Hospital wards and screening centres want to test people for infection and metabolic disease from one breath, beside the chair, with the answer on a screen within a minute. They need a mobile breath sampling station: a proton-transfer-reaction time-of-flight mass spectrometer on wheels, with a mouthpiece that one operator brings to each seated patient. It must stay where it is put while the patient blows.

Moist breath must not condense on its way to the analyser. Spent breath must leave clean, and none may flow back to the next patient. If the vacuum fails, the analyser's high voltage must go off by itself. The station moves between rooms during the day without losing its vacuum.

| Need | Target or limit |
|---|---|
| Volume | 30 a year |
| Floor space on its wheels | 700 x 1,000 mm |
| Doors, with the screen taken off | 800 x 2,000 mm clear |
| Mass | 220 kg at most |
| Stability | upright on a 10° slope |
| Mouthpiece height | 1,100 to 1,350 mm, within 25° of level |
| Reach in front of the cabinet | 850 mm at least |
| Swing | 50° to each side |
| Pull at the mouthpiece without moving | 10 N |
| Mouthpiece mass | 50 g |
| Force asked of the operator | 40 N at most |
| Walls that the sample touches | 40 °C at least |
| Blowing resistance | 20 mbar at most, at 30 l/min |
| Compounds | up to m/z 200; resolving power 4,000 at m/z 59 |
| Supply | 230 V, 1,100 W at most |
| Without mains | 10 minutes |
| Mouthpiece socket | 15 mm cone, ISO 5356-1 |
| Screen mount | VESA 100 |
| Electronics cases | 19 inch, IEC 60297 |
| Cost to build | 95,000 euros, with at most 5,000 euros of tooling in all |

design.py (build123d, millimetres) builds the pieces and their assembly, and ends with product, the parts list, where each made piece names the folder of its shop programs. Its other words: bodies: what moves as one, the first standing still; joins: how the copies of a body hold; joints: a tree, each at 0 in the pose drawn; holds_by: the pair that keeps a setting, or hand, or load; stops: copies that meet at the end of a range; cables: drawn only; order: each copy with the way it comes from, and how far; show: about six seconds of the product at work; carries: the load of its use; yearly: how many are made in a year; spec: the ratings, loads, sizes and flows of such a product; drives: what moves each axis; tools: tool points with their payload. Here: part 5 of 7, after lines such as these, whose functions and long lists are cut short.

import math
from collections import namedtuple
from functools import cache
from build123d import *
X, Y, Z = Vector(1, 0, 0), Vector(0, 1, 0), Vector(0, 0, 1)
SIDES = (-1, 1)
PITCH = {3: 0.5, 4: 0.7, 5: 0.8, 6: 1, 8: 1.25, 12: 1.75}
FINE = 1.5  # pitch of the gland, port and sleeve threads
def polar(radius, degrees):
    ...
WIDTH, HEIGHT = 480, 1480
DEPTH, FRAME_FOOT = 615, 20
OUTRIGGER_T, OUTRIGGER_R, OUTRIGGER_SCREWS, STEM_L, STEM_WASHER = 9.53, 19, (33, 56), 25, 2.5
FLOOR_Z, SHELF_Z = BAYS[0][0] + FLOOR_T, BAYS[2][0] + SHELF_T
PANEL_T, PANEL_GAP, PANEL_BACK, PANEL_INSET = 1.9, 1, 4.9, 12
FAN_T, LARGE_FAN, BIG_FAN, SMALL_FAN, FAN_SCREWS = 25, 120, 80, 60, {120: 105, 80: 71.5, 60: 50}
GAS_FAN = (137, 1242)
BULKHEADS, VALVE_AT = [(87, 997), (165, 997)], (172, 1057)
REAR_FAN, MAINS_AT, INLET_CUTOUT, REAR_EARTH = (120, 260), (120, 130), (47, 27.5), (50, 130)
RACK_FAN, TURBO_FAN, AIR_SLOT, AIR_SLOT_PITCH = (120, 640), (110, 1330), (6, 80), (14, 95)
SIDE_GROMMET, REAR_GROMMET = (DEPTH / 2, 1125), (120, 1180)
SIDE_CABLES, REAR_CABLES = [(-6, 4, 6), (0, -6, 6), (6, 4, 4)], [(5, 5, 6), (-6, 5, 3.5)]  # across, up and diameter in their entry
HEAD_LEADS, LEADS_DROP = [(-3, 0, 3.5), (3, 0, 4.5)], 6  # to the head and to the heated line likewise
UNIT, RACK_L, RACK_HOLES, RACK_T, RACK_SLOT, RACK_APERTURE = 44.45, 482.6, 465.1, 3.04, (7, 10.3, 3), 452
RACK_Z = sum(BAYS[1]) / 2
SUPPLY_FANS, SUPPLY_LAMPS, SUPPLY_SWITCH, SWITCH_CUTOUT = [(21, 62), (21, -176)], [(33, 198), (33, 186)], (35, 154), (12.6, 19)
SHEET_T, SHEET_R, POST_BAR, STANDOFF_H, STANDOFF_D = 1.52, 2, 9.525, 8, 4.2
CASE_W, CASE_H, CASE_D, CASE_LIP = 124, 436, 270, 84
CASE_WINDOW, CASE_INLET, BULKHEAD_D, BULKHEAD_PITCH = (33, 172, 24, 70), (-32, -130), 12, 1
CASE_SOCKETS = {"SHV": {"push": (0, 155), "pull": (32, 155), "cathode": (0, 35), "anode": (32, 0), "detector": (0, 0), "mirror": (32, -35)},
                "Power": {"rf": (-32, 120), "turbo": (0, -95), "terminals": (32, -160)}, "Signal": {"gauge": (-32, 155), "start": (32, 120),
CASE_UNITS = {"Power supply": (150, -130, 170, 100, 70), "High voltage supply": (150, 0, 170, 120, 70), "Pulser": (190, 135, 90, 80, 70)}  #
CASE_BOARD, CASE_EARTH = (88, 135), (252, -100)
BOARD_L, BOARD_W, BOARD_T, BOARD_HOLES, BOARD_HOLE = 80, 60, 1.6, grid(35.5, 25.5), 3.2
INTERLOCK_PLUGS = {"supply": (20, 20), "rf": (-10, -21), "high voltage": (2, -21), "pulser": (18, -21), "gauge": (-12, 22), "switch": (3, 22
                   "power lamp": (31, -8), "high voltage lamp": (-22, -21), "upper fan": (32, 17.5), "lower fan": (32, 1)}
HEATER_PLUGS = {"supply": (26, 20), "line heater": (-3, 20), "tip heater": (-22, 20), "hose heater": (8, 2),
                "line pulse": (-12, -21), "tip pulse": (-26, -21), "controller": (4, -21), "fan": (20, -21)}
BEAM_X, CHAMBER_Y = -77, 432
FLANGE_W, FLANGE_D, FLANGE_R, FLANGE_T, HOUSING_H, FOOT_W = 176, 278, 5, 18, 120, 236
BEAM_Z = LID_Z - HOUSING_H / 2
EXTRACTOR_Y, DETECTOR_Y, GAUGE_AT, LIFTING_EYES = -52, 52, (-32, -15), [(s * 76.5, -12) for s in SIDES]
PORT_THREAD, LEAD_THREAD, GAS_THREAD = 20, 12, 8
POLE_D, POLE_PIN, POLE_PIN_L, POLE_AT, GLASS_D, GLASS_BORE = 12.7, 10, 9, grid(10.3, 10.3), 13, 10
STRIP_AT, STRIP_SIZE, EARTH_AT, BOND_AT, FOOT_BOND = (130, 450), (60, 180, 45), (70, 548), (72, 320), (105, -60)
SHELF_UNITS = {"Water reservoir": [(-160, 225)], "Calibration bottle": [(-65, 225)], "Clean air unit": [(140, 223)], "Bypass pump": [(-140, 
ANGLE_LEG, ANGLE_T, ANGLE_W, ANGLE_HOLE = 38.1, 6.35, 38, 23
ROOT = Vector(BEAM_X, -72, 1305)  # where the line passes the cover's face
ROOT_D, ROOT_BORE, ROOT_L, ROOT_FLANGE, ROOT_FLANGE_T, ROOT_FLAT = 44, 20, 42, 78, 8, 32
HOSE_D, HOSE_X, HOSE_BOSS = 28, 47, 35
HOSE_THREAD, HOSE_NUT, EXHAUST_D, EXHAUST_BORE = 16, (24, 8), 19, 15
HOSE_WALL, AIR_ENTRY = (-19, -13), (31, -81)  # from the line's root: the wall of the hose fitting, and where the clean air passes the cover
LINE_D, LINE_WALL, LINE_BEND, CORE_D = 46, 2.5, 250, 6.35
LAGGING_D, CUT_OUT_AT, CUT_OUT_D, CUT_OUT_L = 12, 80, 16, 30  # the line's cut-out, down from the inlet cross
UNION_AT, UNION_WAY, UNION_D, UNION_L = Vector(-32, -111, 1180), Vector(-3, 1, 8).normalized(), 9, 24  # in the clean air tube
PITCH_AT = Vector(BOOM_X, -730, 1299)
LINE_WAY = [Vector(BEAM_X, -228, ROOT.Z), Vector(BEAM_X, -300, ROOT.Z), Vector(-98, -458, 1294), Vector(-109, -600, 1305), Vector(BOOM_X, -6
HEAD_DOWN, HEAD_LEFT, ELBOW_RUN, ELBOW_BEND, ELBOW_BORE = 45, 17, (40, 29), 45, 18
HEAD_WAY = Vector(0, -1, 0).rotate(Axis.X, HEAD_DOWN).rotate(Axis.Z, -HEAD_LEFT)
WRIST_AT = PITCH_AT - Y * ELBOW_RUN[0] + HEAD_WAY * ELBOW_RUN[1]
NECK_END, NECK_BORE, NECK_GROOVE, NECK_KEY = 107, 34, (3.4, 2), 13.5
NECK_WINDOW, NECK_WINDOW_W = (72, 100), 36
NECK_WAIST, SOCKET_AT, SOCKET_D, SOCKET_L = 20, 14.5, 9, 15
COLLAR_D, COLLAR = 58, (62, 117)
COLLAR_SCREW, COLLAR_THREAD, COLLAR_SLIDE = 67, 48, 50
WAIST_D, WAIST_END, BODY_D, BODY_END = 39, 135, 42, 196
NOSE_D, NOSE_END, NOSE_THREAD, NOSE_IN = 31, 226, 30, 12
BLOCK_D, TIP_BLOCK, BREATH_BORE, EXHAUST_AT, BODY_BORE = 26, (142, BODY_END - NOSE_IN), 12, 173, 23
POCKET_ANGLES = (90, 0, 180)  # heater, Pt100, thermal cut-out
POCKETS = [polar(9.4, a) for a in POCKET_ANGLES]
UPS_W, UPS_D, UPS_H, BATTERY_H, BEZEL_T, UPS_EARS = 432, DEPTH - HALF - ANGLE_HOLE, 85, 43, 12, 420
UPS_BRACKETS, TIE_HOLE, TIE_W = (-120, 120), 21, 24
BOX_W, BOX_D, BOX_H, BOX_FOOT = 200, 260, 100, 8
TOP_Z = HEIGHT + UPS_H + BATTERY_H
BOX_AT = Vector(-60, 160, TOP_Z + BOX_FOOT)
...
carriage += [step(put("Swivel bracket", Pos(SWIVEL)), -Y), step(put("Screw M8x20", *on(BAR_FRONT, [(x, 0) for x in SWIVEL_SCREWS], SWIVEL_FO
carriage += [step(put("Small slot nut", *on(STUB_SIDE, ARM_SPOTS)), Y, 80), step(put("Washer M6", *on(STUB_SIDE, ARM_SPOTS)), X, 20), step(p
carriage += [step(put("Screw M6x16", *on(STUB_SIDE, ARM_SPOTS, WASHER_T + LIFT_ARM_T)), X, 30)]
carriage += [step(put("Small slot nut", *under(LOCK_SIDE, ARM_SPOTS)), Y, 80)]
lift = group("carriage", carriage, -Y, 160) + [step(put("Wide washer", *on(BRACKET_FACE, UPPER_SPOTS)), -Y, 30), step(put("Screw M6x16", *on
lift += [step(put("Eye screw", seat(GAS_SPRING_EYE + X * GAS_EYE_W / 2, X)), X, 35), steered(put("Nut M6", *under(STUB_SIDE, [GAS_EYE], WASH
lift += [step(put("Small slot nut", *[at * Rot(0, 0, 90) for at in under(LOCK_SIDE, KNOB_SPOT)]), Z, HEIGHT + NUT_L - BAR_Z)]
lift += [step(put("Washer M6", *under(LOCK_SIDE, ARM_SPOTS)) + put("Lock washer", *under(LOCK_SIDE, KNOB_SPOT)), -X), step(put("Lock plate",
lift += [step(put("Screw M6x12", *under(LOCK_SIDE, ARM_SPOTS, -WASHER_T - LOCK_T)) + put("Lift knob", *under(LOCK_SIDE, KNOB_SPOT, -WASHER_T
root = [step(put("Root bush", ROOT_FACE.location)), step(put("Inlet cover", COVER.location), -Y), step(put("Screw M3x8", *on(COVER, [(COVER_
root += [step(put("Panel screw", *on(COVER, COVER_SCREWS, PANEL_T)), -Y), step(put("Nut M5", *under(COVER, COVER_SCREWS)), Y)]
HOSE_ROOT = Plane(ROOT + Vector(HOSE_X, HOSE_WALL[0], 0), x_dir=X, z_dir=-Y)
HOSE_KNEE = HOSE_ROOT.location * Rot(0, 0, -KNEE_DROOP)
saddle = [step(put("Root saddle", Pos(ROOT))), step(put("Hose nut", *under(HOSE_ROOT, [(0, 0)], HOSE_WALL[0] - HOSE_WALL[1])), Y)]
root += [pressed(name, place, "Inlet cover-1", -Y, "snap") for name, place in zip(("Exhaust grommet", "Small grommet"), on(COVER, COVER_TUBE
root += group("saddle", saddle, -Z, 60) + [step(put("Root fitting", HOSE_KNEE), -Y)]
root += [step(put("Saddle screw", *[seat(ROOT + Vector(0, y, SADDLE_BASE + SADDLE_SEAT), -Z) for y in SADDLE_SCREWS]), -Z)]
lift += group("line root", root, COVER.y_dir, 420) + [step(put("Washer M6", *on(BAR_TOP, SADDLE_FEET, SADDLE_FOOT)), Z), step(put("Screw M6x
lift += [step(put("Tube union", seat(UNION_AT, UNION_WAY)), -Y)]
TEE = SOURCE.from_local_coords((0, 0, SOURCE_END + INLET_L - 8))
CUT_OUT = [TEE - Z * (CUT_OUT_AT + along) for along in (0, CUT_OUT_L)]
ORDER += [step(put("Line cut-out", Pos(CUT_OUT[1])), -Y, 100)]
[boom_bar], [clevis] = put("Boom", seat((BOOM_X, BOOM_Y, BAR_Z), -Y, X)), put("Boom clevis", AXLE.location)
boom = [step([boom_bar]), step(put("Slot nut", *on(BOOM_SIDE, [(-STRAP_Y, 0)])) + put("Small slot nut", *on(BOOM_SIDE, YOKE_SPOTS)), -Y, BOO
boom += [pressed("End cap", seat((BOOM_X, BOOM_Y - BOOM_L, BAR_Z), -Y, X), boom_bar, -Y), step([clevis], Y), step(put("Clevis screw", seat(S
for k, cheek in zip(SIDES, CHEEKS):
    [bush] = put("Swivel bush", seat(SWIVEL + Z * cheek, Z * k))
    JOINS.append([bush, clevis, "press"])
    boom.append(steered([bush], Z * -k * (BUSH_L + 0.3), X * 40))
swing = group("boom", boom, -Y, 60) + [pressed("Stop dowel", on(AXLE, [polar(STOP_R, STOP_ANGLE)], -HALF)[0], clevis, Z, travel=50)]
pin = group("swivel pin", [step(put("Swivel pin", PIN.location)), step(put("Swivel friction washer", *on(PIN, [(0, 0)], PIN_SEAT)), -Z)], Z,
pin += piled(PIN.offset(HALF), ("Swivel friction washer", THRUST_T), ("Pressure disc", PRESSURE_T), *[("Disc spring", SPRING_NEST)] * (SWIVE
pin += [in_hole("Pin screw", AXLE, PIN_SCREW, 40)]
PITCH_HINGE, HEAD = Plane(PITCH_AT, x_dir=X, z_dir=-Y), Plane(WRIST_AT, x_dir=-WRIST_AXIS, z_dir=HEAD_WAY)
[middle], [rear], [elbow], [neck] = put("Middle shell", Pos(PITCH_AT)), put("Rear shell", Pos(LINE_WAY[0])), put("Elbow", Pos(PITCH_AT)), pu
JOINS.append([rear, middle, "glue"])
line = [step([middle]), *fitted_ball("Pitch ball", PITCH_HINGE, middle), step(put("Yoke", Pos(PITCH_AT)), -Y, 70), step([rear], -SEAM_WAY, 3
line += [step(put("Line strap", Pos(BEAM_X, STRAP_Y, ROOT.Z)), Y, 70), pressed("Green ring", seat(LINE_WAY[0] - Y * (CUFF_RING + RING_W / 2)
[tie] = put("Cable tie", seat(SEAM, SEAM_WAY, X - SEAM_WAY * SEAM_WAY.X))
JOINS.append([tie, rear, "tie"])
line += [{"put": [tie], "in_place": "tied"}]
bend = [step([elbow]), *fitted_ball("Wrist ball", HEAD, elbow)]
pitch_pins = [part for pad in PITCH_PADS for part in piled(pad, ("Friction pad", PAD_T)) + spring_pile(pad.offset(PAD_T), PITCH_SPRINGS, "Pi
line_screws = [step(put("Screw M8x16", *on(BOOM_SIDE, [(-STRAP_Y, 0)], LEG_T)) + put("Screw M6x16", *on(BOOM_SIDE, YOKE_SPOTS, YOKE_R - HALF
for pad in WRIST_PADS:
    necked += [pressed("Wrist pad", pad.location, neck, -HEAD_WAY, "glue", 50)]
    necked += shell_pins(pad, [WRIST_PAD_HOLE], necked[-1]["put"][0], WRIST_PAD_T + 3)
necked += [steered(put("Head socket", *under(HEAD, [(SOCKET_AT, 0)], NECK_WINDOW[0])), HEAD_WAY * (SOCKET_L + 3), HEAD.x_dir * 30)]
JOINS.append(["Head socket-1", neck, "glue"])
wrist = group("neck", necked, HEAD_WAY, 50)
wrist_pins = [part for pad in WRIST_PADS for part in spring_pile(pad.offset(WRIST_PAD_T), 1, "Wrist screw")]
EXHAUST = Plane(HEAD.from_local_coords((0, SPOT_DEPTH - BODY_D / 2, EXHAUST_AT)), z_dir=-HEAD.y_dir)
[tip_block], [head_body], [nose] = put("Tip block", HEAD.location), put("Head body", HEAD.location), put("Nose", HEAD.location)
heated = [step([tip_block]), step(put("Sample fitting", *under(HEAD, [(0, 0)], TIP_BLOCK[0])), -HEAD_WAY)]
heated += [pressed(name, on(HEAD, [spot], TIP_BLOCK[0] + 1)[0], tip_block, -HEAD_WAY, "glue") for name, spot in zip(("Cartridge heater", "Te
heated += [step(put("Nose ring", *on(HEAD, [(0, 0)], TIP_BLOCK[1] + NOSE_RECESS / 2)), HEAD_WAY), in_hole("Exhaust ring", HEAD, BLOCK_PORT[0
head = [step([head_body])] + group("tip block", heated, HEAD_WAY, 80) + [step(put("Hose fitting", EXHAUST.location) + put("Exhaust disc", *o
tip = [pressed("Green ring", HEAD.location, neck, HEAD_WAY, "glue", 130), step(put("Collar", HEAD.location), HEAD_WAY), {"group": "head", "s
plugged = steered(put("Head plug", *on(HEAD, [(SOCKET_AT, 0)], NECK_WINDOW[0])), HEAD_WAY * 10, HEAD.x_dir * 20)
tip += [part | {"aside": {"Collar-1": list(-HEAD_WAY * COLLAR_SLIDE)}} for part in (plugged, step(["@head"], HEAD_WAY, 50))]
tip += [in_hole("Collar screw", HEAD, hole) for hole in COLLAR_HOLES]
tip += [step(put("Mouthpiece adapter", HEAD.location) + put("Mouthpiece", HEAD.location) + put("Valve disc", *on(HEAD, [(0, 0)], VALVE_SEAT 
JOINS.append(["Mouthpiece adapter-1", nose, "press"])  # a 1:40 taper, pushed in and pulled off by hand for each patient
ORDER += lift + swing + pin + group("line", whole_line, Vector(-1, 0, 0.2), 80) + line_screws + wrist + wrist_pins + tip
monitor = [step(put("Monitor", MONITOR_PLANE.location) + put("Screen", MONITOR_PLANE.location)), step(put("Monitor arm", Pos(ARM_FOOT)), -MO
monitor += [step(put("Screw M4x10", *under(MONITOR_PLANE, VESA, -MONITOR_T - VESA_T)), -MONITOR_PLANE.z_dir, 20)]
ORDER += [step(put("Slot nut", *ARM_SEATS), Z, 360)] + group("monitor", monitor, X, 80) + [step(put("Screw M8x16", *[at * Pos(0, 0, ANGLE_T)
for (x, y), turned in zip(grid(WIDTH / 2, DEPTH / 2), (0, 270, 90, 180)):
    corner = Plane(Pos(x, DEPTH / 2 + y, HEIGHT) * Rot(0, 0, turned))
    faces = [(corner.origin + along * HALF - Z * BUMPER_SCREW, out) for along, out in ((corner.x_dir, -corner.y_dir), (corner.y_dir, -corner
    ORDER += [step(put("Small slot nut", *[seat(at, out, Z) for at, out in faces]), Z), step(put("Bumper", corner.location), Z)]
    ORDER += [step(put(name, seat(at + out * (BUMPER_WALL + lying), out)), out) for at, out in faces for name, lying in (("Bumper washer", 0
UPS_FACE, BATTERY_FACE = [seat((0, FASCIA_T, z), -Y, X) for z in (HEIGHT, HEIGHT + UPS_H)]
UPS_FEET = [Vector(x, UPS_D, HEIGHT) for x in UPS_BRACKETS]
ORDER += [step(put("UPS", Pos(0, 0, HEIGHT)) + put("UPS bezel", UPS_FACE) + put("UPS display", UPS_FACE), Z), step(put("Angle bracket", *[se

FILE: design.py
ORDER += [step(put("Screw M8x16", *[Pos(at + Y * ANGLE_HOLE + Z * ANGLE_T) for at in UPS_FEET]), Z), step(put("Screw M6x16", *[seat(at + Z * ANGLE_HOLE + Y * ANGLE_T, Y) for at in UPS_FEET]), Y)]
ORDER += [step(put("Battery", Pos(0, 0, HEIGHT + UPS_H)) + put("Battery bezel", BATTERY_FACE) + put("Battery lamps", BATTERY_FACE), Z)]
ORDER += [in_hole("Screw M4x8", Plane.XY.offset(z), hole, 20) for z, holes in ((HEIGHT, UPS_EAR_THREADS), (HEIGHT + UPS_H, BATTERY_EAR_THREADS)) for hole in holes]
TOP_BACK = Plane((0, UPS_D, HEIGHT + UPS_H), x_dir=-X, z_dir=Y)
ORDER += [step(put("Battery tie", *on(TOP_BACK, [(x, 0) for x in UPS_BRACKETS])), Y), step(put("Screw M5x12", *on(TOP_BACK, [(x, s * TIE_HOLE) for x in UPS_BRACKETS for s in SIDES], RACK_T)), Y)]
BOX = Plane(BOX_AT)
BOX_FRONT, BOX_BACK = Plane(BOX_AT - Y * BOX_D / 2, x_dir=X, z_dir=-Y), Plane(BOX_AT + Y * BOX_D / 2, x_dir=-X, z_dir=Y)
POST_ENDS = [(s * BOX_POST_X, BOX_POST_Z) for s in SIDES]
[chassis], feet = put("Box chassis", BOX.location), put("Foot", *on(BOX, BOX_FEET))
HEATER = Plane(BOX_AT + Vector(BOX_BOARD))
box = [step([chassis])] + fitted_board("Heater board", HEATER, chassis)
box += [step(put("Panel screw", *under(BOX, [BOX_EARTH])), -Z)] + earth_point(BOX.location * Pos(*BOX_EARTH, SHEET_T) * Rot(0, 0, 90), "Nut M5")
box += [step(put("Heater supply", *on(BOX, [BOX_SUPPLY[:2]], SHEET_T)), Z, 120), step(put("Screw M4x8", *under(BOX, BOX_SUPPLY_SCREWS)) + feet, -Z)] + fitted_fan(BOX_FRONT, BOX_FAN, SMALL_FAN, 0, -SHEET_T)
box += [pressed("Temperature controller", on(BOX_FRONT, [BOX_DIAL])[0], chassis, -Y, "snap", 110), pressed("Mains inlet", on(BOX_BACK, [(-BOX_INLET[0], BOX_INLET[1])])[0], chassis, Y, "snap", 50)]
box += [pressed("Box entry", on(BOX_BACK, [(-BOX_GROMMET[0], BOX_GROMMET[1])], -SHEET_T)[0], chassis, Y, "snap"), step(put("Box post", *on(BOX_FRONT, POST_ENDS, -BOX_D / 2)), Z)]
box += [step(put("Screw M4x8", *on(wall, POST_ENDS)), wall.z_dir) for wall in (BOX_FRONT, BOX_BACK)]
box += [step(put("Box cover", BOX.location), Z, 120), step(put("Screw M4x8", *on(BOX, [(s * BOX_POST_X, y) for s in SIDES for y in BOX_LID_SCREWS], BOX_H)), Z)]
camera = [step(put("Camera", Pos(CAMERA_AT))), step(put("Pot magnet", seat(CAMERA_AT + Z * MAGNET_T, -Z)), -Z)]
ORDER += group("heater box", box, Z, 60) + group("camera", camera, Z, 60)
JOINS += [[foot, other, how] for foot in feet for other, how in ((chassis, "glue"), ("Battery-1", "rests"))] + [["Pot magnet-1", "Battery-1", "magnet"]]


def copies_in(steps):
    return [copy for entry in steps for copy in (copies_in(entry["steps"]) if "group" in entry else entry["put"]) if not copy.startswith("@")]


BODIES = {
    "tower": [],
    "carriage": gas_spring[:1] + copies_in(sliders + lift + pin),
    "boom": copies_in(swing + line + pitch_pins + line_screws),
    "elbow": copies_in(bend + wrist_pins),
    "head": copies_in(wrist + tip),
    **{f"{part} {k + 1}": [copies[i]] for k, (copies, _, _) in enumerate(CASTORS) for i, part in ((1, "castor"), (2, "wheel"))},
    **{name: copies[1:] for name, (copies, _, _) in ROTORS.items()},
}


# ======== Cables, tubes and hoses

def marked(points):
    """Each point with its body; a name among the points holds for those after it."""
    body, out = "tower", []
    for point in points:
        if isinstance(point, str):
            body = point
        else:
            out.append((body, Vector(point)))
    return out


def cable(d, finish, through):
    return {"d": d, "finish": finish, "through": [[body, list(at), list(way.normalized())] for body, at, way in through]}


def laid(d, finish, *points):
    """Straight from corner to corner, with bends of three and a half diameters."""
    marks = marked(points)
    through = [(*marks[0], marks[1][1] - marks[0][1])]
    for (_, a), (body, b), (_, c) in zip(marks, marks[1:], marks[2:]):
        into, out = (b - a).normalized(), (c - b).normalized()
        reach = max(3.5 * d * math.tan(math.radians(into.get_angle(out)) / 2), d)
        through += [(body, b - into * reach, into), (body, b + out * reach, out)]
    return cable(d, finish, through + [(*marks[-1], marks[-1][1] - marks[-2][1])])


def hanging(d, finish, first, last, *points):
    """A free curve that leaves along first and arrives along last."""
    marks = marked(points)
    ways = [(b - a).normalized() + (c - b).normalized() for (_, a), (_, b), (_, c) in zip(marks, marks[1:], marks[2:])]
    return cable(d, finish, [(*mark, Vector(way)) for mark, way in zip(marks, [first, *ways, last])])


def from_plane(plane, *points):
    return [plane.from_local_coords(point) for point in points]


def end_of(plane, hole, length):
    """The far end of a fitting in a hole."""
    return plane.from_local_coords(hole.at - hole.along * length)


def fan_lead(wall, spot, size, back=0):
    return from_plane(wall, *[(spot[0] + 0.45 * size, spot[1] + 0.3 * size, back - FAN_T - depth) for depth in (20, 0)])


def plugs(board, spots):
    return {name: board.from_local_coords((x, y, STANDOFF_H + BOARD_T)) for name, (x, y) in spots.items()}


def rising(plug, rise, *points):
    """A way that rises from its plug to the level of the first point."""
    return [plug, plug + rise * rise.dot(Vector(points[0]) - plug), *points]


def from_case(name, *points):
    """A way that leaves a plug of the supply module straight back."""
    return rising(OUTER[name], Y, *points)


def shifted(offset, points):
    return [point if isinstance(point, str) else Vector(point) + offset for point in points]


def twin(*points, finishes=None):
    """Two cores side by side, red and black as a rule. The thicker cables hold their cores, or core and screen, in one sheath."""
    return [laid(1.2, finish, *shifted(Vector(s, s, s) * 0.6, points)) for s, finish in zip(SIDES, finishes or (RED, BLACK))]


BLACK, RED, GREY, BEIGE, EARTH = "black rubber", "#b02020 plastic", "grey plastic", "#b9b2a0 plastic", "#9bb838 plastic"
TUBE, STEEL_HOSE = "#f0ece2 plastic", "stainless steel"
PORT_L, VALVE_L, GAUGE_L, PROBE_L = 30, 60, 45, 22
HOSE_START, AIR_WAY = Plane(HOSE_KNEE * KNEE_MOUTH), ROOT + Vector(AIR_ENTRY[0], 0, AIR_ENTRY[1])
GUIDE_PORT, (VALVE_END, GAUGE_END) = end_of(GUIDE, GUIDE_PORTS[0], PORT_L), [end_of(REACTOR, port, VALVE_L) for port in REACTOR_PORTS]
VAPOUR, CATHODE, ANODE = [end_of(SOURCE, port, length) for port, length in zip(SOURCE_PORTS, (SIDE_FITTING_L, CONTACT_L, CONTACT_L))]
CONTACTS = [end_of(plane, hole, CONTACT_L) for plane, holes in ((GUIDE, GUIDE_CONTACTS), (REACTOR, REACTOR_CONTACTS), (INSULATOR, [SKIMMER_CONTACT])) for hole in holes]
LENS_PLUGS = [end_of(Plane(HOUSING), hole, CONTACT_L) for hole in LENS_CONTACTS]
MIRROR_PLUG, MAT = CHAMBER_FOOT.origin + Vector(MIRROR_FEED_OUT, 0, 6 - MIRROR_FEED_H), REACTOR.from_local_coords((0, MAT_TOP, MAT_AT))
BASE_LUG, FLOOR_LUG = CHAMBER_FOOT.from_local_coords((*FOOT_BOND, FLANGE_T + 3)), FLOOR.from_local_coords((*BOND_AT, 3))
FORELINE, BULKHEAD_ENDS = TURBO.from_local_coords(TURBO_FORE), [PANEL_BACK - PANEL_T - STEM_WASHER + s * 20 for s in SIDES]
INTAKE = SCROLL.from_local_coords(SCROLL_INLET)
CASE_BACK, RACK_BACK = CASE.Y + CASE_UNITS["Pulser"][0] + CASE_UNITS["Pulser"][2] / 2, PANEL_BACK + RACK_UNIT_D
INNER, OUTER = [{name: at + Y * out for name, at in SOCKETS.items()} for out in (-SOCKET_IN, PLUG_END)]
UNITS_X, STRIP_TOP = CASE_WALL.origin.X - SHEET_T - CASE_UNITS["Pulser"][4], FLOOR_Z + STRIP_SIZE[2]
FLOW_TOP, BOX_SUPPLY_TOP = SHELF_Z + SHELF_SIZES["Flow controller"][2], BOX_AT.Z + SHEET_T + BOX_SUPPLY[4]
CASE_PLUGS, BOX_PLUGS = plugs(INTERLOCK, INTERLOCK_PLUGS), plugs(HEATER, HEATER_PLUGS)
DIAL_BACK = BOX_FRONT.from_local_coords((*BOX_DIAL, -DIAL_DEPTH))
UPS_OUT = [Vector(x, UPS_D, HEIGHT + 62) for x in (-190, -165, 165, 190)]
MONITOR_PLUGS = from_plane(MONITOR_PLANE, *[(x, -110, -33) for x in (28, 40, 52)])
SIDE_WAY, REAR_WAY = Vector(INSIDE_X, *SIDE_GROMMET), Vector(REAR_GROMMET[0], DEPTH - PANEL_BACK, REAR_GROMMET[1])
BOX_WAY = BOX_AT + Vector(BOX_GROMMET[0], BOX_D / 2, BOX_GROMMET[1])
BOX_PLUG = BOX_AT + Vector(BOX_INLET[0], BOX_D / 2 - 13, BOX_INLET[1])
HUB = Vector(*SHELF_UNITS["Terminal strip"][0], SHELF_Z + SHELF_SIZES["Terminal strip"][2])
BOX_LUG = BOX_AT + Vector(*BOX_EARTH, SHEET_T + 3)
IN_LINE = ["boom", *LINE_WAY[:-1], PITCH_AT + Y * 20, "elbow", PITCH_AT - Y * ELBOW_RUN[0], "head", WRIST_AT + HEAD_WAY * 30]

sample_way = [
    # The heated line is bought: one unbroken PFA core with its own 30 W heater and Pt100 from end to end; drawn as a plain tube
    # Behind the cover it is lagged, and hangs in a loop for the lift; in the arm the shells keep the air off it.
    # Its cut-out is clipped on the bare core where this gets hottest, within the lagged run, and has a jacket of its own.
    laid(LAGGING_D, TUBE, TEE - Z * INLET_BRANCH, CUT_OUT[0]),
    laid(CORE_D, TUBE, *CUT_OUT),
    laid(LAGGING_D, TUBE, CUT_OUT[1], (TEE.X, TEE.Y, 1120), (-165, 0, 1120), "carriage", (-165, -18, ROOT.Z), (ROOT.X, -18, ROOT.Z), ROOT - Y * ROOT_BACK),
    laid(CORE_D, TUBE, "carriage", ROOT - Y * ROOT_BACK, ROOT - Y * ROOT_L, *IN_LINE, WRIST_AT + HEAD_WAY * (TIP_BLOCK[0] - SAMPLE_L)),
    # its soft sleeve across the swivel
    hanging(LINE_D - 2, "#cfcbb8 plastic", -Y, -Y, "carriage", ROOT - Y * ROOT_L, "boom", LINE_WAY[0]),
    # the bypass pump draws 5 l/min through the line, past the capillary, and blows it out through a filter of its own
    laid(CORE_D, TUBE, TEE - X * INLET_BRANCH, (PUMP_TOP.X, TEE.Y, TEE.Z), (PUMP_TOP.X, PUMP_TOP.Y - 25, 1180), PUMP_TOP - Y * 25),
    # It is a heated-wire breathing hose, as is the tube behind it: a self-regulating wire of 33 W in their walls holds 40 C, so the breath first condenses in the filter's bowl.
    hanging(HOSE_D, BLACK, HOSE_START.z_dir, -EXHAUST.z_dir, "carriage", *from_plane(HOSE_START, Z * HOSE_NECK, Z * HOSE_CUFF), (20, -175, 1264), (58, -223, 1190), (82, -270, 1095), (92, -290, 955), (82, -325, 818),
            "boom", (41, -390, 706), (-20, -460, 624), (-86, -530, 592), (-129, -585, 604), (-152, -640, 662), (-146, -690, 773), (-138, -730, 903),
            "head", (-138, -768, 1000), EXHAUST.origin + EXHAUST.z_dir * (HOSE_CUFF + 30), EXHAUST.origin + EXHAUST.z_dir * HOSE_NECK),
    hanging(EXHAUST_D, TUBE, Y, -Z, "carriage", HOSE_ROOT.origin + Y * (ROOT_STUB + 1), (HOSE_ROOT.origin.X, -52, ROOT.Z), (-28, 8, 1275),
            "tower", (-10, 70, 1235), (30, 135, 1210), (15, 200, 1195), (-35, 172, 1175), (FILTER_TOP.X, FILTER_TOP.Y + 8, 1115), FILTER_TOP),
]
gas_ways = [
    # clean air and calibration gas go from the gas panel to the inlet cross; the first slides through the cover, and has its slack behind it
    hanging(6.35, TUBE, -Y, Y, (BULKHEADS[0][0], BULKHEAD_ENDS[0], BULKHEADS[0][1]), (80, -55, 1008), (48, -84, 1048), "carriage", (8, -100, 1110),
            *[UNION_AT + UNION_WAY * at for at in (-12, 0, UNION_L, UNION_L + 4)], AIR_WAY - Y * 4),
    laid(6.35, TUBE, "carriage", AIR_WAY - Y * 4, AIR_WAY + Y * 30, AIR_WAY + Vector(0, 30, -130), "tower", (25, -10, 1100), (25, TEE.Y, TEE.Z + 60), TEE + Z * 60, TEE + Z * INLET_BRANCH),
    hanging(6.35, TUBE, -Y, -X, (BULKHEADS[1][0], BULKHEAD_ENDS[0], BULKHEADS[1][1]), (150, -48, 992), (105, -52, 1036), (66, -44, 1110), (40, -20, 1200), (5, 25, 1305), TEE + X * INLET_BRANCH),
    laid(3.2, TUBE, *rising(WATER_TOP, Z, (-110, 165, 1085), (10, 150, 1085), (10, 150, FLOW_TOP))),
    laid(3.2, TUBE, (10, 100, FLOW_TOP), (10, 100, 1150), (-145, 70, 1200), (-145, VAPOUR.Y, BEAM_Z), VAPOUR),
    laid(3.2, TUBE, *rising(BOTTLE_TOP, Z, (60, 225, 1200), (50, 150, 1150), (50, 150, FLOW_TOP))),
    laid(3.2, TUBE, (120, 200, SHELF_Z + 140), (120, 200, 1090), (90, 150, 1090), (90, 150, FLOW_TOP)),
    laid(3.2, TUBE, (50, 100, FLOW_TOP), (50, 100, 1075), (VALVE_AT[0], 70, 1075), (VALVE_AT[0], 60, VALVE_AT[1]), (VALVE_AT[0], PANEL_BACK + 36, VALVE_AT[1])),
    laid(3.2, TUBE, (VALVE_AT[0] - 7, 30, VALVE_AT[1] - 15), (VALVE_AT[0] - 7, 30, 1025), (BULKHEADS[1][0], 60, 1025), (BULKHEADS[1][0], 60, BULKHEADS[1][1]), (BULKHEADS[1][0], BULKHEAD_ENDS[1], BULKHEADS[1][1])),
    laid(3.2, TUBE, (90, 100, FLOW_TOP), (90, 100, 1055), (BULKHEADS[0][0], 60, 1055), (BULKHEADS[0][0], 60, BULKHEADS[0][1]), (BULKHEADS[0][0], BULKHEAD_ENDS[1], BULKHEADS[0][1])),
    # vacuum: lens room (0.0004 mbar) and guide (0.07) to the turbo pump's side ports, turbo pump and reactor (2) to the scroll pump; the flight chamber reaches 2e-6
    # The reactor stands at 1.2 mbar with its valve wide open; the computer closes the valve until the reactor's gauge reads 2.
    laid(25, STEEL_HOSE, LENS_ELBOW.from_local_coords((LENS_ELBOW_OUT, 0, LENS_ELBOW_L)), TURBO.from_local_coords(TURBO_LENS)),
    laid(20, STEEL_HOSE, GUIDE_PORT, (TURBO.origin.X + TURBO_SIDE[2], GUIDE_PORT.Y, BEAM_Z), TURBO.from_local_coords(TURBO_SIDE)),
    laid(25, STEEL_HOSE, FORELINE, (FORELINE.X, CHAMBER_Y, 1000), (INTAKE.X, CHAMBER_Y, 600), (INTAKE.X, CHAMBER_Y, INTAKE.Z), INTAKE),
    laid(20, STEEL_HOSE, VALVE_END, (FORELINE.X, VALVE_END.Y, BEAM_Z), (FORELINE.X, 300, 1240), FORELINE + Vector(0, -12, -16)),
]

# Supply rails
#   230 V AC, 4.8 A peak: wall plug, UPS, fused inlet with main switch, mains strip; on to the scroll pump (1.3 A), the supply module (2.3 A) and the computer (0.9 A).
#     The UPS also feeds the heater box (0.4 A) and the monitor (0.1 A).
#     Floor plate, lower rear panel, supply tray and heater box each have an earth stud of their own, and a strap bridges the analyser's rubber mounts.
#     Earthing nuts bond the frame to the floor plate, and the clip blocks bond each panel, at its masked screw seats, to the frame.
#   24 V, 20 A of the power supply's 25, from its three fused outputs: turbo pump drive (10 A), interlock board (4.5 A) and terminal module (5.5 A).
#     The terminal module fuses each way: clean air unit, bypass pump, flow controllers, valves, both gauges, reactor heater and the four panel fans.
#     The supply module's two fans have a 0.5 A fuse on the interlock board.
#   24 V interlocked, 4.2 A, from that board's relay and 6.3 A fuse: high voltage supply, pulser and RF driver; the gauge's set point and the front switch drop it.
#   High voltage, to 3 kV and 1 mA: source anode (+530 V), its cathode, ion mirror and detector.
#     The anode feeds the glass's front end. The driver gives 200 V peak of RF at most, and the bias: the glass's rear end +50 V, floating skimmer +30 V, guide rods +4.2 V.
#     Behind the earthed skimmer, the first lens electrode stands at -20 V and the second is trimmed about 0; three ions in four pass the exit.
#     The pulser pushes with 3000 V and 2000 V: the ions fly with 2560 eV, m/z 59 in 31.9 us, and are started at 15 kHz. Their 4.2 eV carry them the 104 to the detector.
#     The mirror has two stages: its resistors divide 2900 V on the back plate down to 1743 V on the inner grid; the outer grid is earthed.
#   24 V isolated, 3.3 A of the heater supply's 4.2: box fan, and the heater board with a 4 A fuse, the hose (1.4 A when cold), and a MOSFET each for tip (0.4 A) and line (1.3 A).
#     The temperature controller has a Pt100 and a pulse output for each: it holds the tip block at 45 C and the line at 60 C.
#     Each cut-out lies in series with its own heater and shares its plug: the tip block's opens at 72 C, the line's at 77 C. The hose regulates itself.
#     The reactor's heater holds 60 C too; the source and the inlet cross are bolted to that housing, and the stage insulator keeps the heat in.
#   The computer takes the detector's signal and the camera, starts the pulser, and sets the high voltages and the terminal module.
#   Its bus to the turbo pump and the RF driver is left out
#   The arm has no motor, brake or encoder.
mains = [
    hanging(8, BLACK, Y, Y, UPS_OUT[0], UPS_OUT[0] + Vector(0, 90, -50), (-190, 690, 1100), (-180, 680, 300), (-170, 760, 8), (-160, 950, 4)),
    hanging(8, BLACK, Y, -Y, UPS_OUT[3], UPS_OUT[3] + Vector(0, 80, -50), (226, 640, 1060), (238, 640, 990), (274, 640, 940), (270, 645, 880), (227, 655, 845), (165, 680, 700),
            (150, 690, 300), (129, 680, 150), (129, 635, MAINS_AT[1]), (129, 599, MAINS_AT[1])),
    laid(7, BLACK, UPS_OUT[1], UPS_OUT[1] + Y * 50, (-165, UPS_D + 50, BOX_PLUG.Z), (BOX_PLUG.X + 9, 400, BOX_PLUG.Z), BOX_PLUG + X * 9),
    laid(5, BLACK, (MAINS_AT[0], 580, MAINS_AT[1] + 6), (MAINS_AT[0], 520, MAINS_AT[1] + 6), (MAINS_AT[0], 520, STRIP_TOP)),
    laid(3, EARTH, (105, 580, MAINS_AT[1]), (EARTH_AT[0], 490, MAINS_AT[1]), (EARTH_AT[0], 490, FLOOR_Z + 3), (EARTH_AT[0], EARTH_AT[1] - 20, FLOOR_Z + 3)),
    laid(4, EARTH, BASE_LUG + X * 20, (FLOOR_LUG.X, BASE_LUG.Y, BASE_LUG.Z), (FLOOR_LUG.X, BASE_LUG.Y, FLOOR_LUG.Z), FLOOR_LUG + Y * 20),
    laid(2.5, EARTH, *from_plane(REAR, *[(-x, REAR_EARTH[1], -3) for x in (REAR_EARTH[0] + 20, MAINS_AT[0] - INLET_CUTOUT[0] / 2)])),
    laid(2.5, EARTH, *from_plane(CASE_WALL, *[(y, CASE_EARTH[1] - drop, -SHEET_T - 3) for y, drop in ((CASE_EARTH[0], 20), (CASE_EARTH[0], 45), (CASE_BACK - CASE.Y, 45))])),
    laid(7, BLACK, (115, 380, STRIP_TOP), (115, 380, 170), (60, 295, SCROLL.origin.Z + SCROLL_AXIS), (SCROLL_PLUG[0], 295, SCROLL.origin.Z + SCROLL_AXIS), SCROLL.from_local_coords(SCROLL_PLUG)),
    laid(2.5, EARTH, *from_plane(CASE_WALL, *[(CASE_EARTH[0], CASE_EARTH[1] - 17, out) for out in (-SHEET_T - TOOTHED_T - 5, CASE_INLET[0] + (INLET_CUTOUT[1] - CASE_W) / 2)])),
    laid(7, BLACK, *rising(CASE_MAINS.from_local_coords((MAINS_PLUG_AT, 0, MAINS_PLUG_L)), Y, (20, 370, 330), (110, 410, 200), (110, 410, STRIP_TOP))),
    laid(5, BLACK, *rising(CASE_MAINS.origin - Y * INLET_DEPTH, -Y, (UNITS_X, 210, CASE_MAINS.origin.Z))),
    laid(7, BLACK, (150, 380, STRIP_TOP), (150, 380, 170), (185, 360, 220), (185, 340, 460), (185, RACK_BACK, 460)),
    laid(2.5, EARTH, BOX_LUG + X * 20, BOX_LUG + X * 42, BOX_LUG + Vector(42, 0, 42)),
    # the battery pack's link and its earth lead stand in loops behind it
    hanging(7, BLACK, Y, -Y, (160, UPS_D, 1586), (160, 606, 1622), (182, 606, 1672), (228, 610, 1635), (228, 625, 1570), (208, 606, 1528), (205, UPS_D, 1525)),
    hanging(3, EARTH, Y, -Y, (135, UPS_D, 1586), (135, 602, 1612), (147, 610, 1668), (182, 616, 1683), (227, 620, 1645), (253, 610, 1590), (250, 605, 1525), (212, 592, 1506), (205, UPS_D, 1506)),
    laid(5, BLACK, BOX_PLUG - Y * 19, (BOX_PLUG.X, 230, BOX_PLUG.Z), (BOX_PLUG.X, 230, BOX_SUPPLY_TOP)),
]
GAUGE = LID.from_local_coords((*GAUGE_AT, FLANGE_T + 31)) - Y * 16
GAUGE_WAY = [(25, 290, 1455), (GAUGE.X, 345, 1455), GAUGE - Y * 26, GAUGE]
low_voltage = [
    *[laid(5, GREY, INNER[name], (INNER[name].X, CASE_BACK, INNER[name].Z)) for name in ("turbo", "terminals")],
    laid(6, GREY, *from_case("turbo", (101, CHAMBER_Y, 800), TURBO.from_local_coords(TURBO_DRIVE))),
    # from the terminal module
    laid(6, GREY, *from_case("terminals", (140, 340, 520), (140, 295, 620), (192, 295, 860), *rising(HUB + Vector(15, 32), Z, (192, 295, 990))[::-1])),
    *twin(*rising(HUB + Vector(-10, 25), Z, (165, 168, 985))),
    *[core for k, (name, (x, y)) in enumerate((name, spot) for name in ("Flow controller", "Bypass pump") for spot in SHELF_UNITS[name][::-1])
      for core in twin(*rising(HUB + Vector(-14, -22 - 4 * k), Z, (x, 66 - 4 * k, 980), (x, y - SHELF_SIZES[name][1] / 2, 980)))],
    *twin(*rising(HUB + Vector(-10, -5), Z, (165, 60, 1190), *fan_lead(FRONT, GAS_FAN, BIG_FAN))),
    *[core for k, ((x, z), size) in enumerate(((REAR_FAN, BIG_FAN), (RACK_FAN, LARGE_FAN), (TURBO_FAN, LARGE_FAN)))
      for core in twin(*rising(HUB + Vector(17, 8 - 5 * k), Z, (192, 550 + 4 * k, 1010 + 5 * k), (192, 550 + 4 * k, z + 0.3 * size), *fan_lead(REAR, (-x, z), size)))],
    *twin(*rising(HUB + Vector(5, -15), Z, FRONT.from_local_coords((VALVE_AT[0] + 6, VALVE_AT[1] - 9, -36)))),
    *twin(*rising(HUB + Vector(5, 10), Z, (105, 100, 1180), (5, VALVE_END.Y, 1260), (5, VALVE_END.Y, BEAM_Z - 13))),
    laid(3, GREY, *rising(HUB + Vector(-4, 2), Z, (60, 90, 1130), (-195, GAUGE_END.Y, 1250), (-195, GAUGE_END.Y, BEAM_Z), GAUGE_END)),
    laid(4, GREY, *rising(HUB + Vector(0, -30), Z, (MAT.X, MAT.Y, 1405), MAT)),
    laid(3, GREY, *rising(HUB + Vector(-4, 16), Z, (110, 180, 1110), (25, 286, 1240), *shifted(Z * 4, GAUGE_WAY))),
    # from the interlock board
    *[laid(4, GREY, *rising(CASE_PLUGS[name], -X, (lane, y, z), (UNITS_X, y, z))) for name, lane, y, z in (("supply", 2, 120, 530), ("high voltage", 10, 82, 675), ("pulser", 18, 190, 792))],
    laid(4, GREY, *rising(CASE_PLUGS["rf"], -X, (6, 150, INNER["rf"].Z), INNER["rf"] - Y * 40, INNER["rf"])),
    laid(4, GREY, *from_case("rf", (OUTER["rf"].X, 332, 710), (OUTER["rf"].X, 296, 710), (-UNIT, 296, 710), (-UNIT, RACK_BACK, 710))),
    laid(3, GREY, *rising(CASE_PLUGS["gauge"], -X, (24, 200, 770), INNER["gauge"] - Y * 25, INNER["gauge"])),
    laid(3, GREY, *from_case("gauge", (OUTER["gauge"].X, 330, 900), (25, 290, 1100), *GAUGE_WAY)),
    *[core for name, (x, z), depth in zip(("switch", "power lamp", "high voltage lamp"), [SUPPLY_SWITCH, *SUPPLY_LAMPS], (14, 5, 5))
      for core in twin(*rising(CASE_PLUGS[name], -X, *from_plane(FRONTS["supply"], (x, z, -30), (x, z, -depth))))],
    *[core for name, spot, lane in zip(("upper fan", "lower fan"), SUPPLY_FANS, (-4, -9))
      for core in twin(*rising(CASE_PLUGS[name], -X, (lane, 52, RACK_Z + spot[1] + 18), *fan_lead(FRONTS["supply"], spot, SMALL_FAN, -SHEET_T)))],
]
MONITOR_SAGS = [[(562, 196, 1266), (492, 230, 1214), (421, 262, 1138), (335, 296, 1116)], [(566, 206, 1260), (500, 242, 1205), (486, 262, 1135), (440, 286, 1106), (345, 308, 1124)],
                [(574, 204, 1262), (566, 236, 1195), (508, 280, 1136), (400, 312, 1128)]]


def rod_strap(plane, side):
    """In a PTFE sleeve, spot-welded to two rods before the cage goes in: half way round it, clear of the rod between."""
    first, touch = 45 * side - 90, math.hypot(*POLE_AT[0]) + POLE_D / 2 + 0.5
    points = from_plane(plane, *[(*polar(touch + clear, first + 45 * side * k), 12 * side) for k, clear in enumerate((0, 1, 1.8, 1, 0))])
    way = plane.z_dir.cross(points[0] - plane.origin) * side
    return hanging(1, "copper", way, -way, *points)


signals = [
    # within the supply module, from its sockets to the pulser and the high voltage supply
    *[laid(4, finish, INNER[name], (INNER[name].X, CASE_BACK, INNER[name].Z)) for finish, names in ((RED, CASE_SOCKETS["SHV"]), (BLACK, ("start", "control"))) for name in names],
    # from the computer: the pulser's start, and the control of the high voltages and of the terminal module
    *[laid(4, BLACK, *from_case(name, (125, 332, OUTER[name].Z), (125, RACK_BACK, OUTER[name].Z))) for name in ("start", "control")],
    laid(4, BLACK, (192, RACK_BACK, 780), (192, 302, 780), *rising(HUB + Vector(16, 18), Z, (192, 302, 1000))[::-1]),
    # high voltage: the extractor's back plate and first grid, the detector, the source's cathode and anode, and the mirror from below
    *[laid(5, RED, *from_case(name, (40, y, 1462), (at.X, at.Y, 1462), at)) for name, y, at in (("push", 355, end_of(LID, PUSH_PORT, FEED_L)), ("pull", 364, end_of(LID, PULL_PORT, FEED_L)))],
    laid(4, RED, *from_case("detector", (35, 510, 1455), (BEAM_X, CHAMBER_Y + DETECTOR_Y - 12, 1455), (BEAM_X, CHAMBER_Y + DETECTOR_Y - 12, LID_TOP_Z + DETECTOR_TOP))),
    laid(4, RED, *from_case("cathode", (60, 340, 720), (60, 340, 900), (70, 290, 1100), (70, 290, 1230), (15, CATHODE.Y, 1280), (15, CATHODE.Y, BEAM_Z), CATHODE)),
    laid(4, RED, *from_case("anode", (92, 345, 700), (92, 345, 900), (78, 290, 1150), (78, 290, 1395), (ANODE.X, ANODE.Y, 1395), ANODE)),
    laid(4, RED, *from_case("mirror", (75, 400, 480), (75, CHAMBER_Y, 400), (75, CHAMBER_Y, MIRROR_PLUG.Z), MIRROR_PLUG)),
    laid(4, BLACK, (BEAM_X, CHAMBER_Y + DETECTOR_Y + 12, LID_TOP_Z + DETECTOR_TOP), (BEAM_X, CHAMBER_Y + DETECTOR_Y + 12, 1455), (60, 530, 1455), (60, 530, 1000), (150, 380, 760), (150, RACK_BACK, 760)),
    # from the RF driver: each pair of rods in guide and reactor, the glass's rear end, the floating skimmer and the two lens electrodes
    *[laid(4, BLACK, (x - UNIT, RACK_BACK, 820), (x - UNIT, 296, 820), (x - UNIT, 296, 1220), (at.X, at.Y, 1235), at) for x, at in zip(spread(len(CONTACTS), 5), CONTACTS)],
    *[laid(4, BLACK, (x - UNIT, RACK_BACK, 790), (x - UNIT, 305, 790), (x - UNIT, 305, 1100), (at.X - 25, 305, 1250), at - X * 25, at) for x, at in zip(spread(2, 6), LENS_PLUGS)],
    *[rod_strap(plane.offset(sum(ends) / 2), s) for plane, ends in ((GUIDE, GUIDE_CAGE), (REACTOR, REACTOR_CAGE)) for s in SIDES],
    # monitor: mains, video and USB
    *[hanging(d, BLACK, -MONITOR_PLANE.y_dir, -X, plug, *sag, *[SIDE_WAY + Vector(out, y, z) for out in (30, 10, -20)]) for plug, sag, (y, z, d) in zip(MONITOR_PLUGS, MONITOR_SAGS, SIDE_CABLES)],
    laid(6, BLACK, SIDE_WAY + Vector(-20, 0, -6), SIDE_WAY + Vector(-60, 0, -6), (175, 310, 820), (175, RACK_BACK, 820)),
    laid(4, BLACK, SIDE_WAY + Vector(-20, 6, 4), SIDE_WAY + Vector(-75, 6, 4), (160, 318, 800), (160, RACK_BACK, 800)),
    laid(6, BLACK, SIDE_WAY + Vector(-20, -6, 4), SIDE_WAY + Vector(-45, -6, 4), (190, 301, 1180), (200, 470, 1180), (160, 540, REAR_WAY.Z + 5), REAR_WAY + Vector(5, -45, 5), REAR_WAY + Vector(5, 45, 5), (165, UPS_D + 70, UPS_OUT[2].Z), UPS_OUT[2]),
    laid(3.5, BLACK, CAMERA_AT + CAMERA_HEAD + Vector(-14, 10, 0), CAMERA_AT + Vector(-12, 30, 70), CAMERA_AT + Vector(-12, 60, 12), (100, 640, TOP_Z + 12), REAR_WAY + Vector(-6, 35, 5), REAR_WAY + Vector(-6, -80, 5), (135, 380, 840), (135, RACK_BACK, 840)),
]
# One lead has six cores for the tip's heater, Pt100 and cut-out, and runs beside the sample core to the socket in the neck; the other has eight, for the line's heater, Pt100 and cut-out and for the hose.
# Their spare length lies on the box.
LEAD_WAY = [BOX_WAY - Y * 20, BOX_WAY + Y * 30, BOX_WAY + Vector(0, 30, 55), (-120, 55, 1722), (-40, 45, 1728), (15, 50, 1744), (60, 80, 1712), (55, 330, 1620), (70, 650, 1620),
            REAR_WAY + Vector(0, 55, -LEADS_DROP), REAR_WAY + Vector(0, -60, -LEADS_DROP), (30, 330, 1130), (-20, 60, 1120)]
HEAD_LEAD, LINE_LEAD = [shifted(Vector(across, 0, up), LEAD_WAY) for across, up, _ in HEAD_LEADS]
TIP_BIGHT = [(SOCKET_AT, 0, NECK_WINDOW[0] + SOCKET_L + along) for along in (0, 5)] + [(*polar(10, -70), 94), (*polar(8.5, -55), 102), (*polar(9, -20), 110)]
heating = [
    laid(HEAD_LEADS[0][2], BEIGE, *HEAD_LEAD, "carriage", (-55, -30, 1130), (ROOT.X + 5, -35, ROOT.Z), *shifted(X * 5, [ROOT - Y * ROOT_L, *IN_LINE]),
         *from_plane(HEAD, *[(SOCKET_AT, 0, NECK_WINDOW[0] - SOCKET_L - back) for back in (8, 0)])),
    laid(HEAD_LEADS[1][2], BEIGE, *LINE_LEAD),
    laid(3, BEIGE, LINE_LEAD[-1], TEE + Vector(25, 0, -70), TEE + Vector(LAGGING_D / 2, 0, -INLET_BRANCH - 4)),
    *twin(LINE_LEAD[-1], CUT_OUT[1] + Vector(20, 0, -5), CUT_OUT[1] + Vector(CUT_OUT_D / 2, 0, 8), finishes=(BEIGE, BEIGE)),
    laid(3, BEIGE, LINE_LEAD[-1], FILTER_TOP + Vector(0, -40, -8), FILTER_TOP + Vector(0, -12, -8)),
    # the tip's leads have a bight, for the plug to be drawn
    *[core for a, (x, y) in zip(POCKET_ANGLES, POCKETS) for core in twin("head", *from_plane(HEAD, *TIP_BIGHT, (*polar(9, a / 2 - 10), 120), (x, y, 132), (x, y, TIP_BLOCK[0] + 1)), finishes=(BEIGE, BEIGE))],
    *[core for name, pairs, lead in (("tip heater", 2, HEAD_LEAD), ("line heater", 2, LINE_LEAD), ("hose heater", 1, LINE_LEAD))
      for x in spread(pairs, 6) for core in twin(*rising(BOX_PLUGS[name] + HEATER.x_dir * x, Z, lead[0]))],
    *[laid(3, BEIGE, DIAL_BACK + Vector(s * 8, 0, 6), DIAL_BACK + Vector(s * 8, 60, 6), lead[0]) for s, lead in zip(SIDES, (HEAD_LEAD, LINE_LEAD))],
    *twin(*rising(BOX_PLUGS["supply"], Z, (-40, 205, BOX_SUPPLY_TOP + 25), (-40, 205, BOX_SUPPLY_TOP))),
    *[core for name, x in zip(("tip pulse", "line pulse", "controller"), spread(3, 14)) for core in twin(*rising(BOX_PLUGS[name], Z, DIAL_BACK + Vector(x, 25, -4), DIAL_BACK + Vector(x, 0, -4)))],
    *twin(*rising(BOX_PLUGS["fan"], Z, *fan_lead(BOX_FRONT, BOX_FAN, SMALL_FAN, -SHEET_T))),
]
CABLES = sample_way + gas_ways + mains + low_voltage + signals + heating


# ======== Pieces

def thread(is_male, d, start, end, pitch=None):
    return {"male": is_male, "d": d, "pitch": pitch or PITCH[d], "from": list(start), "to": list(end)}


def male(d, start, end, pitch=None):
    return [thread(True, d, (0, 0, start), (0, 0, end), pitch)]


def female(d, start, end, spots=((0, 0),), pitch=None):
    return [thread(False, d, (x, y, start), (x, y, end), pitch) for x, y in spots]


def planned(holes):
    return [thread(False, hole.d, hole.at, hole.at + hole.along * hole.depth, hole.pitch) for hole in holes if hole.pitch]


def made(folder, material, finish, threads=()):
    return {"folder": folder, "material": material, "finish": finish, **({"threads": threads} if threads else {})}


def unit(name, finish, grams, threads=(), material="aluminium 6061-T6"):
    return {"bought": name, "finish": finish, "material": material, "grams": grams, **({"threads": threads} if threads else {})}


def port(name, grams, d, reach):
    return unit(name + ", with its FKM face seal", "stainless steel", grams, male(d, 0, -reach, PITCH[d] if d == GAS_THREAD else FINE), STAINLESS)


def on_shelf(name, finish, grams, material="aluminium 6061-T6"):
    return unit(name, finish, grams, female(5, 0, 10, SHELF_HOLES), material)


def case_unit(piece):
    return boxed_unit(*CASE_UNITS[piece][2:], unit_holes(*CASE_UNITS[piece][2:4]), 4)


def in_case(piece, name, grams):
    return unit(name, "aluminium", grams, female(4, 0, 10, unit_holes(*CASE_UNITS[piece][2:4])))

def placed(name, piece):
    return [place * piece for place in PLACES[name]]


SECTION, SHEET, BILLET, STAINLESS, ACETAL = "aluminium 6063-T6", "aluminium 5052-H32", "aluminium 6061-T6", "stainless steel 304", "acetal (POM)"
PPS, BRONZE, SILVER, WHITE, HINGE_GREY = "PPS-GF40", "phosphor bronze", "anodised aluminium", "#e2e3de paint", "#8a8e91 paint"
CASTOR, MOUTHPIECE = "twin-wheel swivel castor 75 with brake, M12, 100 kg", "disposable one-way mouthpiece, 15 mm cone"
FANS = {size: f"fan {size} x 25 with brushless motor, 24 V {watts} W, 3000 rpm" for size, watts in ((LARGE_FAN, 5), (BIG_FAN, 2), (SMALL_FAN, 2))}
GAS_SPRING_UNIT, HEAD_CONNECTOR = "gas spring 6/15, stroke 210, 65 N, with eye and M8 stud", "six-pole push-pull connector, keyed, 3 A"
EXHAUST_UNIT = "fitting for corrugated hose 28, M16, with non-return valve"
GAUZE = "woven stainless mesh, wire 0.02 at 0.4, 90 % open"
SHV = "SHV bayonet connector 5 kV, bulkhead socket and cable plug"
SOCKET_THREAD, PLUG_THREADS = male(BULKHEAD_D, 0, -SOCKET_IN, BULKHEAD_PITCH), [half(BULKHEAD_D, PLUG_FROM, SOCKET_OUT, pitch=BULKHEAD_PITCH) for half in (male, female)]
TURBO_UNIT = "split-flow turbomolecular pump 260 l/s, 60000 rpm, with motor and drive 24 V 240 W"
UPS_UNIT, BATTERY_UNIT, MONITOR_UNIT = "rack UPS 2U, 230 V 1500 VA 1350 W", "UPS battery pack 1U, 48 V, with its protection", "monitor 21.5 inch, 230 V 25 W, VESA 100"
PIECES = {
    "Upright": made("upright", SECTION, SILVER),
    "Cross rail": made("cross_rail", SECTION, SILVER),
    "Side rail": made("side_rail", SECTION, SILVER),
    "Upper rack strip": made("upper_rack_strip", SECTION, SILVER),
    "Lower rack strip": made("lower_rack_strip", SECTION, SILVER),
    "Bumper": made("bumper", "PA12", "black plastic"),
    "Left outrigger": made("left_outrigger", "structural steel S355", "zinc steel"),
    "Right outrigger": made("right_outrigger", "structural steel S355", "zinc steel"),
    "Floor plate": made("floor_plate", SHEET, "aluminium"),
    "Shelf": made("shelf", SHEET, "aluminium"),
    "Steady plate": made("steady_plate", SHEET, "aluminium"),
    "Battery tie": made("battery_tie", SHEET, "aluminium"),
    "Mesh panel": made("mesh_panel", SHEET, WHITE),
    "Gas panel": made("gas_panel", SHEET, WHITE),
    "Inlet cover": made("inlet_cover", SHEET, WHITE),
    "Lower side panel": made("lower_side_panel", SHEET, WHITE),
    "Middle side panel": made("middle_side_panel", SHEET, WHITE),
    "Upper side panel": made("upper_side_panel", SHEET, WHITE),
    "Lower rear panel": made("lower_rear_panel", SHEET, WHITE),
    "Middle rear panel": made("middle_rear_panel", SHEET, WHITE),
    "Upper rear panel": made("upper_rear_panel", SHEET, WHITE),
    "Top panel": made("top_panel", SHEET, WHITE),
    "Blank front": made("blank_front", SHEET, SILVER),
    "RF front": made("rf_front", SHEET, SILVER),
    "Supply front": made("supply_front", SHEET, SILVER),
    "Computer front": made("computer_front", SHEET, SILVER),
    "Supply tray": made("supply_tray", SHEET, "aluminium"),
    "Supply hood": made("supply_hood", SHEET, "aluminium"),
    "Case post": made("case_post", BILLET, "aluminium"),
    "Interlock board": made("interlock_board", "FR4", "green plastic"),
    "Box chassis": made("box_chassis", SHEET, "#77787c paint"),
    "Box cover": made("box_cover", SHEET, "#77787c paint"),
    "Box post": made("box_post", BILLET, "aluminium"),
    "Heater board": made("heater_board", "FR4", "green plastic"),
    "Flight tube": made("flight_tube", BILLET, "aluminium"),
    "Tube flange": made("tube_flange", BILLET, "aluminium"),
    "Mirror base": made("mirror_base", BILLET, "aluminium", planned(FOOT_HOLES + FOOT_THREADS)),
    "Extractor housing": made("extractor_housing", BILLET, "aluminium", planned(HOUSING_SCREWS[1] + HOUSING_SCREWS[-1] + HOUSING_SIDE + HOUSING_LEFT + HOUSING_FRONT)),
    "Lens": made("lens", STAINLESS, "stainless steel"),
    "Lens electrode": made("lens_electrode", STAINLESS, "stainless steel"),
    "Lens holder": made("lens_holder", PPS, "#a89878 plastic"),
    "Chamber lid": made("chamber_lid", BILLET, "aluminium", planned(LID_TOP + LID_UNDER)),
    "Ring electrode": made("ring_electrode", STAINLESS, "stainless steel"),
    "Back electrode": made("back_electrode", STAINLESS, "stainless steel"),
    "Grid electrode": made("grid_electrode", STAINLESS, "stainless steel"),
    "Mirror plate": made("mirror_plate", STAINLESS, "stainless steel"),
    "Mirror grid": made("mirror_grid", STAINLESS, "stainless steel"),
    "Stage housing": made("stage_housing", BILLET, "aluminium", planned(REACTOR_SIDE + REACTOR_FRONT)),
    "Guide housing": made("guide_housing", BILLET, "aluminium", planned(GUIDE_SIDE + GUIDE_FRONT)),
    "Stage insulator": made("stage_insulator", PPS, "#a89878 plastic", planned(INSULATOR_SIDE)),
    "Skimmer": made("skimmer", STAINLESS, "stainless steel"),
    "Source body": made("source_body", STAINLESS, "stainless steel"),
    "Source liner": made("source_liner", "PTFE", "white plastic"),
    "Source anode": made("source_anode", STAINLESS, "stainless steel"),
    "Pole holder": made("pole_holder", PPS, "#a89878 plastic"),
    "Pole rod": made("pole_rod", STAINLESS, "stainless steel"),
    "Guide rod": made("guide_rod", STAINLESS, "stainless steel"),
    "Stub": made("stub", SECTION, SILVER),
    "Angle bracket": made("angle_bracket", BILLET, "black paint"),
    "Lift slider": made("lift_slider", "steel C45", "zinc steel"),
    "Slider shoe": made("slider_shoe", ACETAL, "white plastic"),
    "Lift arm": made("lift_arm", SHEET, "aluminium"),
    "Lock plate": made("lock_plate", STAINLESS, "stainless steel"),
    "Root bush": made("root_bush", BILLET, SILVER),
    "Root saddle": made("root_saddle", "PA12", "black plastic"),
    "Swivel bracket": made("swivel_bracket", BILLET, HINGE_GREY),
    "Swivel pin": made("swivel_pin", "stainless steel 420", "stainless steel"),
    "Swivel bush": made("swivel_bush", BRONZE, BRONZE),
    "Swivel friction washer": made("swivel_friction_washer", BRONZE, BRONZE),
    "Pressure disc": made("pressure_disc", STAINLESS, "stainless steel"),
    "Boom clevis": made("boom_clevis", BILLET, HINGE_GREY),
    "Boom": made("boom", SECTION, SILVER),
    "Line strap": made("line_strap", "PA12", "black plastic"),
    "Rear shell": made("rear_shell", "PA12", "white plastic"),
    "Middle shell": made("middle_shell", "PA12", "white plastic"),
    "Yoke": made("yoke", BILLET, "black paint"),
    "Pitch ball": made("pitch_ball", "stainless steel 303", "stainless steel"),
    "Wrist ball": made("wrist_ball", "stainless steel 303", "stainless steel"),
    "Friction pad": made("friction_pad", BRONZE, BRONZE),
    "Wrist pad": made("wrist_pad", BRONZE, BRONZE),
    "Elbow": made("elbow", "PA12", "white plastic"),
    "Neck": made("neck", "PA12", "white plastic"),
    "Green ring": made("green_ring", "PA12", "#74c02c plastic"),
    "Collar": made("collar", ACETAL, "#e8e8e4 plastic", female(COLLAR_THREAD, COLLAR[1], NECK_END, pitch=FINE)),
    "Head body": made("head_body", ACETAL, "white plastic", male(COLLAR_THREAD, NECK_END, COLLAR[1], FINE) + female(NOSE_THREAD, BODY_END, TIP_BLOCK[1], pitch=FINE) + planned(BODY_HOLES)),
    "Nose": made("nose", ACETAL, "white plastic", male(NOSE_THREAD, TIP_BLOCK[1], BODY_END - RELIEF_L, FINE)),
    "Tip block": made("tip_block", BILLET, SILVER),
    "Rail screw": {"bought": "ISO7380 M8x25"},
    "Screw M8x20": {"bought": "ISO7380 M8x20", "finish": "zinc steel"},
    "Screw M8x16": {"bought": "ISO7380 M8x16"},
    "Clevis screw": {"bought": "ISO7380 M8x30"},
    "Drag screw": {"bought": "ISO7380 M8x16"},
    "Wrist screw": {"bought": "ISO7380 M8x10"},
    "Pitch screw": {"bought": "ISO7380 M8x22"},
    "Eye screw": {"bought": "ISO7380 M6x30"},
    "Screw M6x16": {"bought": "ISO7380 M6x16", "finish": "zinc steel"},
    "Screw M6x12": {"bought": "ISO7380 M6x12", "finish": "zinc steel"},
    "Bumper screw": {"bought": "ISO7380 M6x16", "finish": "blackened steel"},
    "Screw M5x12": {"bought": "ISO7380 M5x12"},
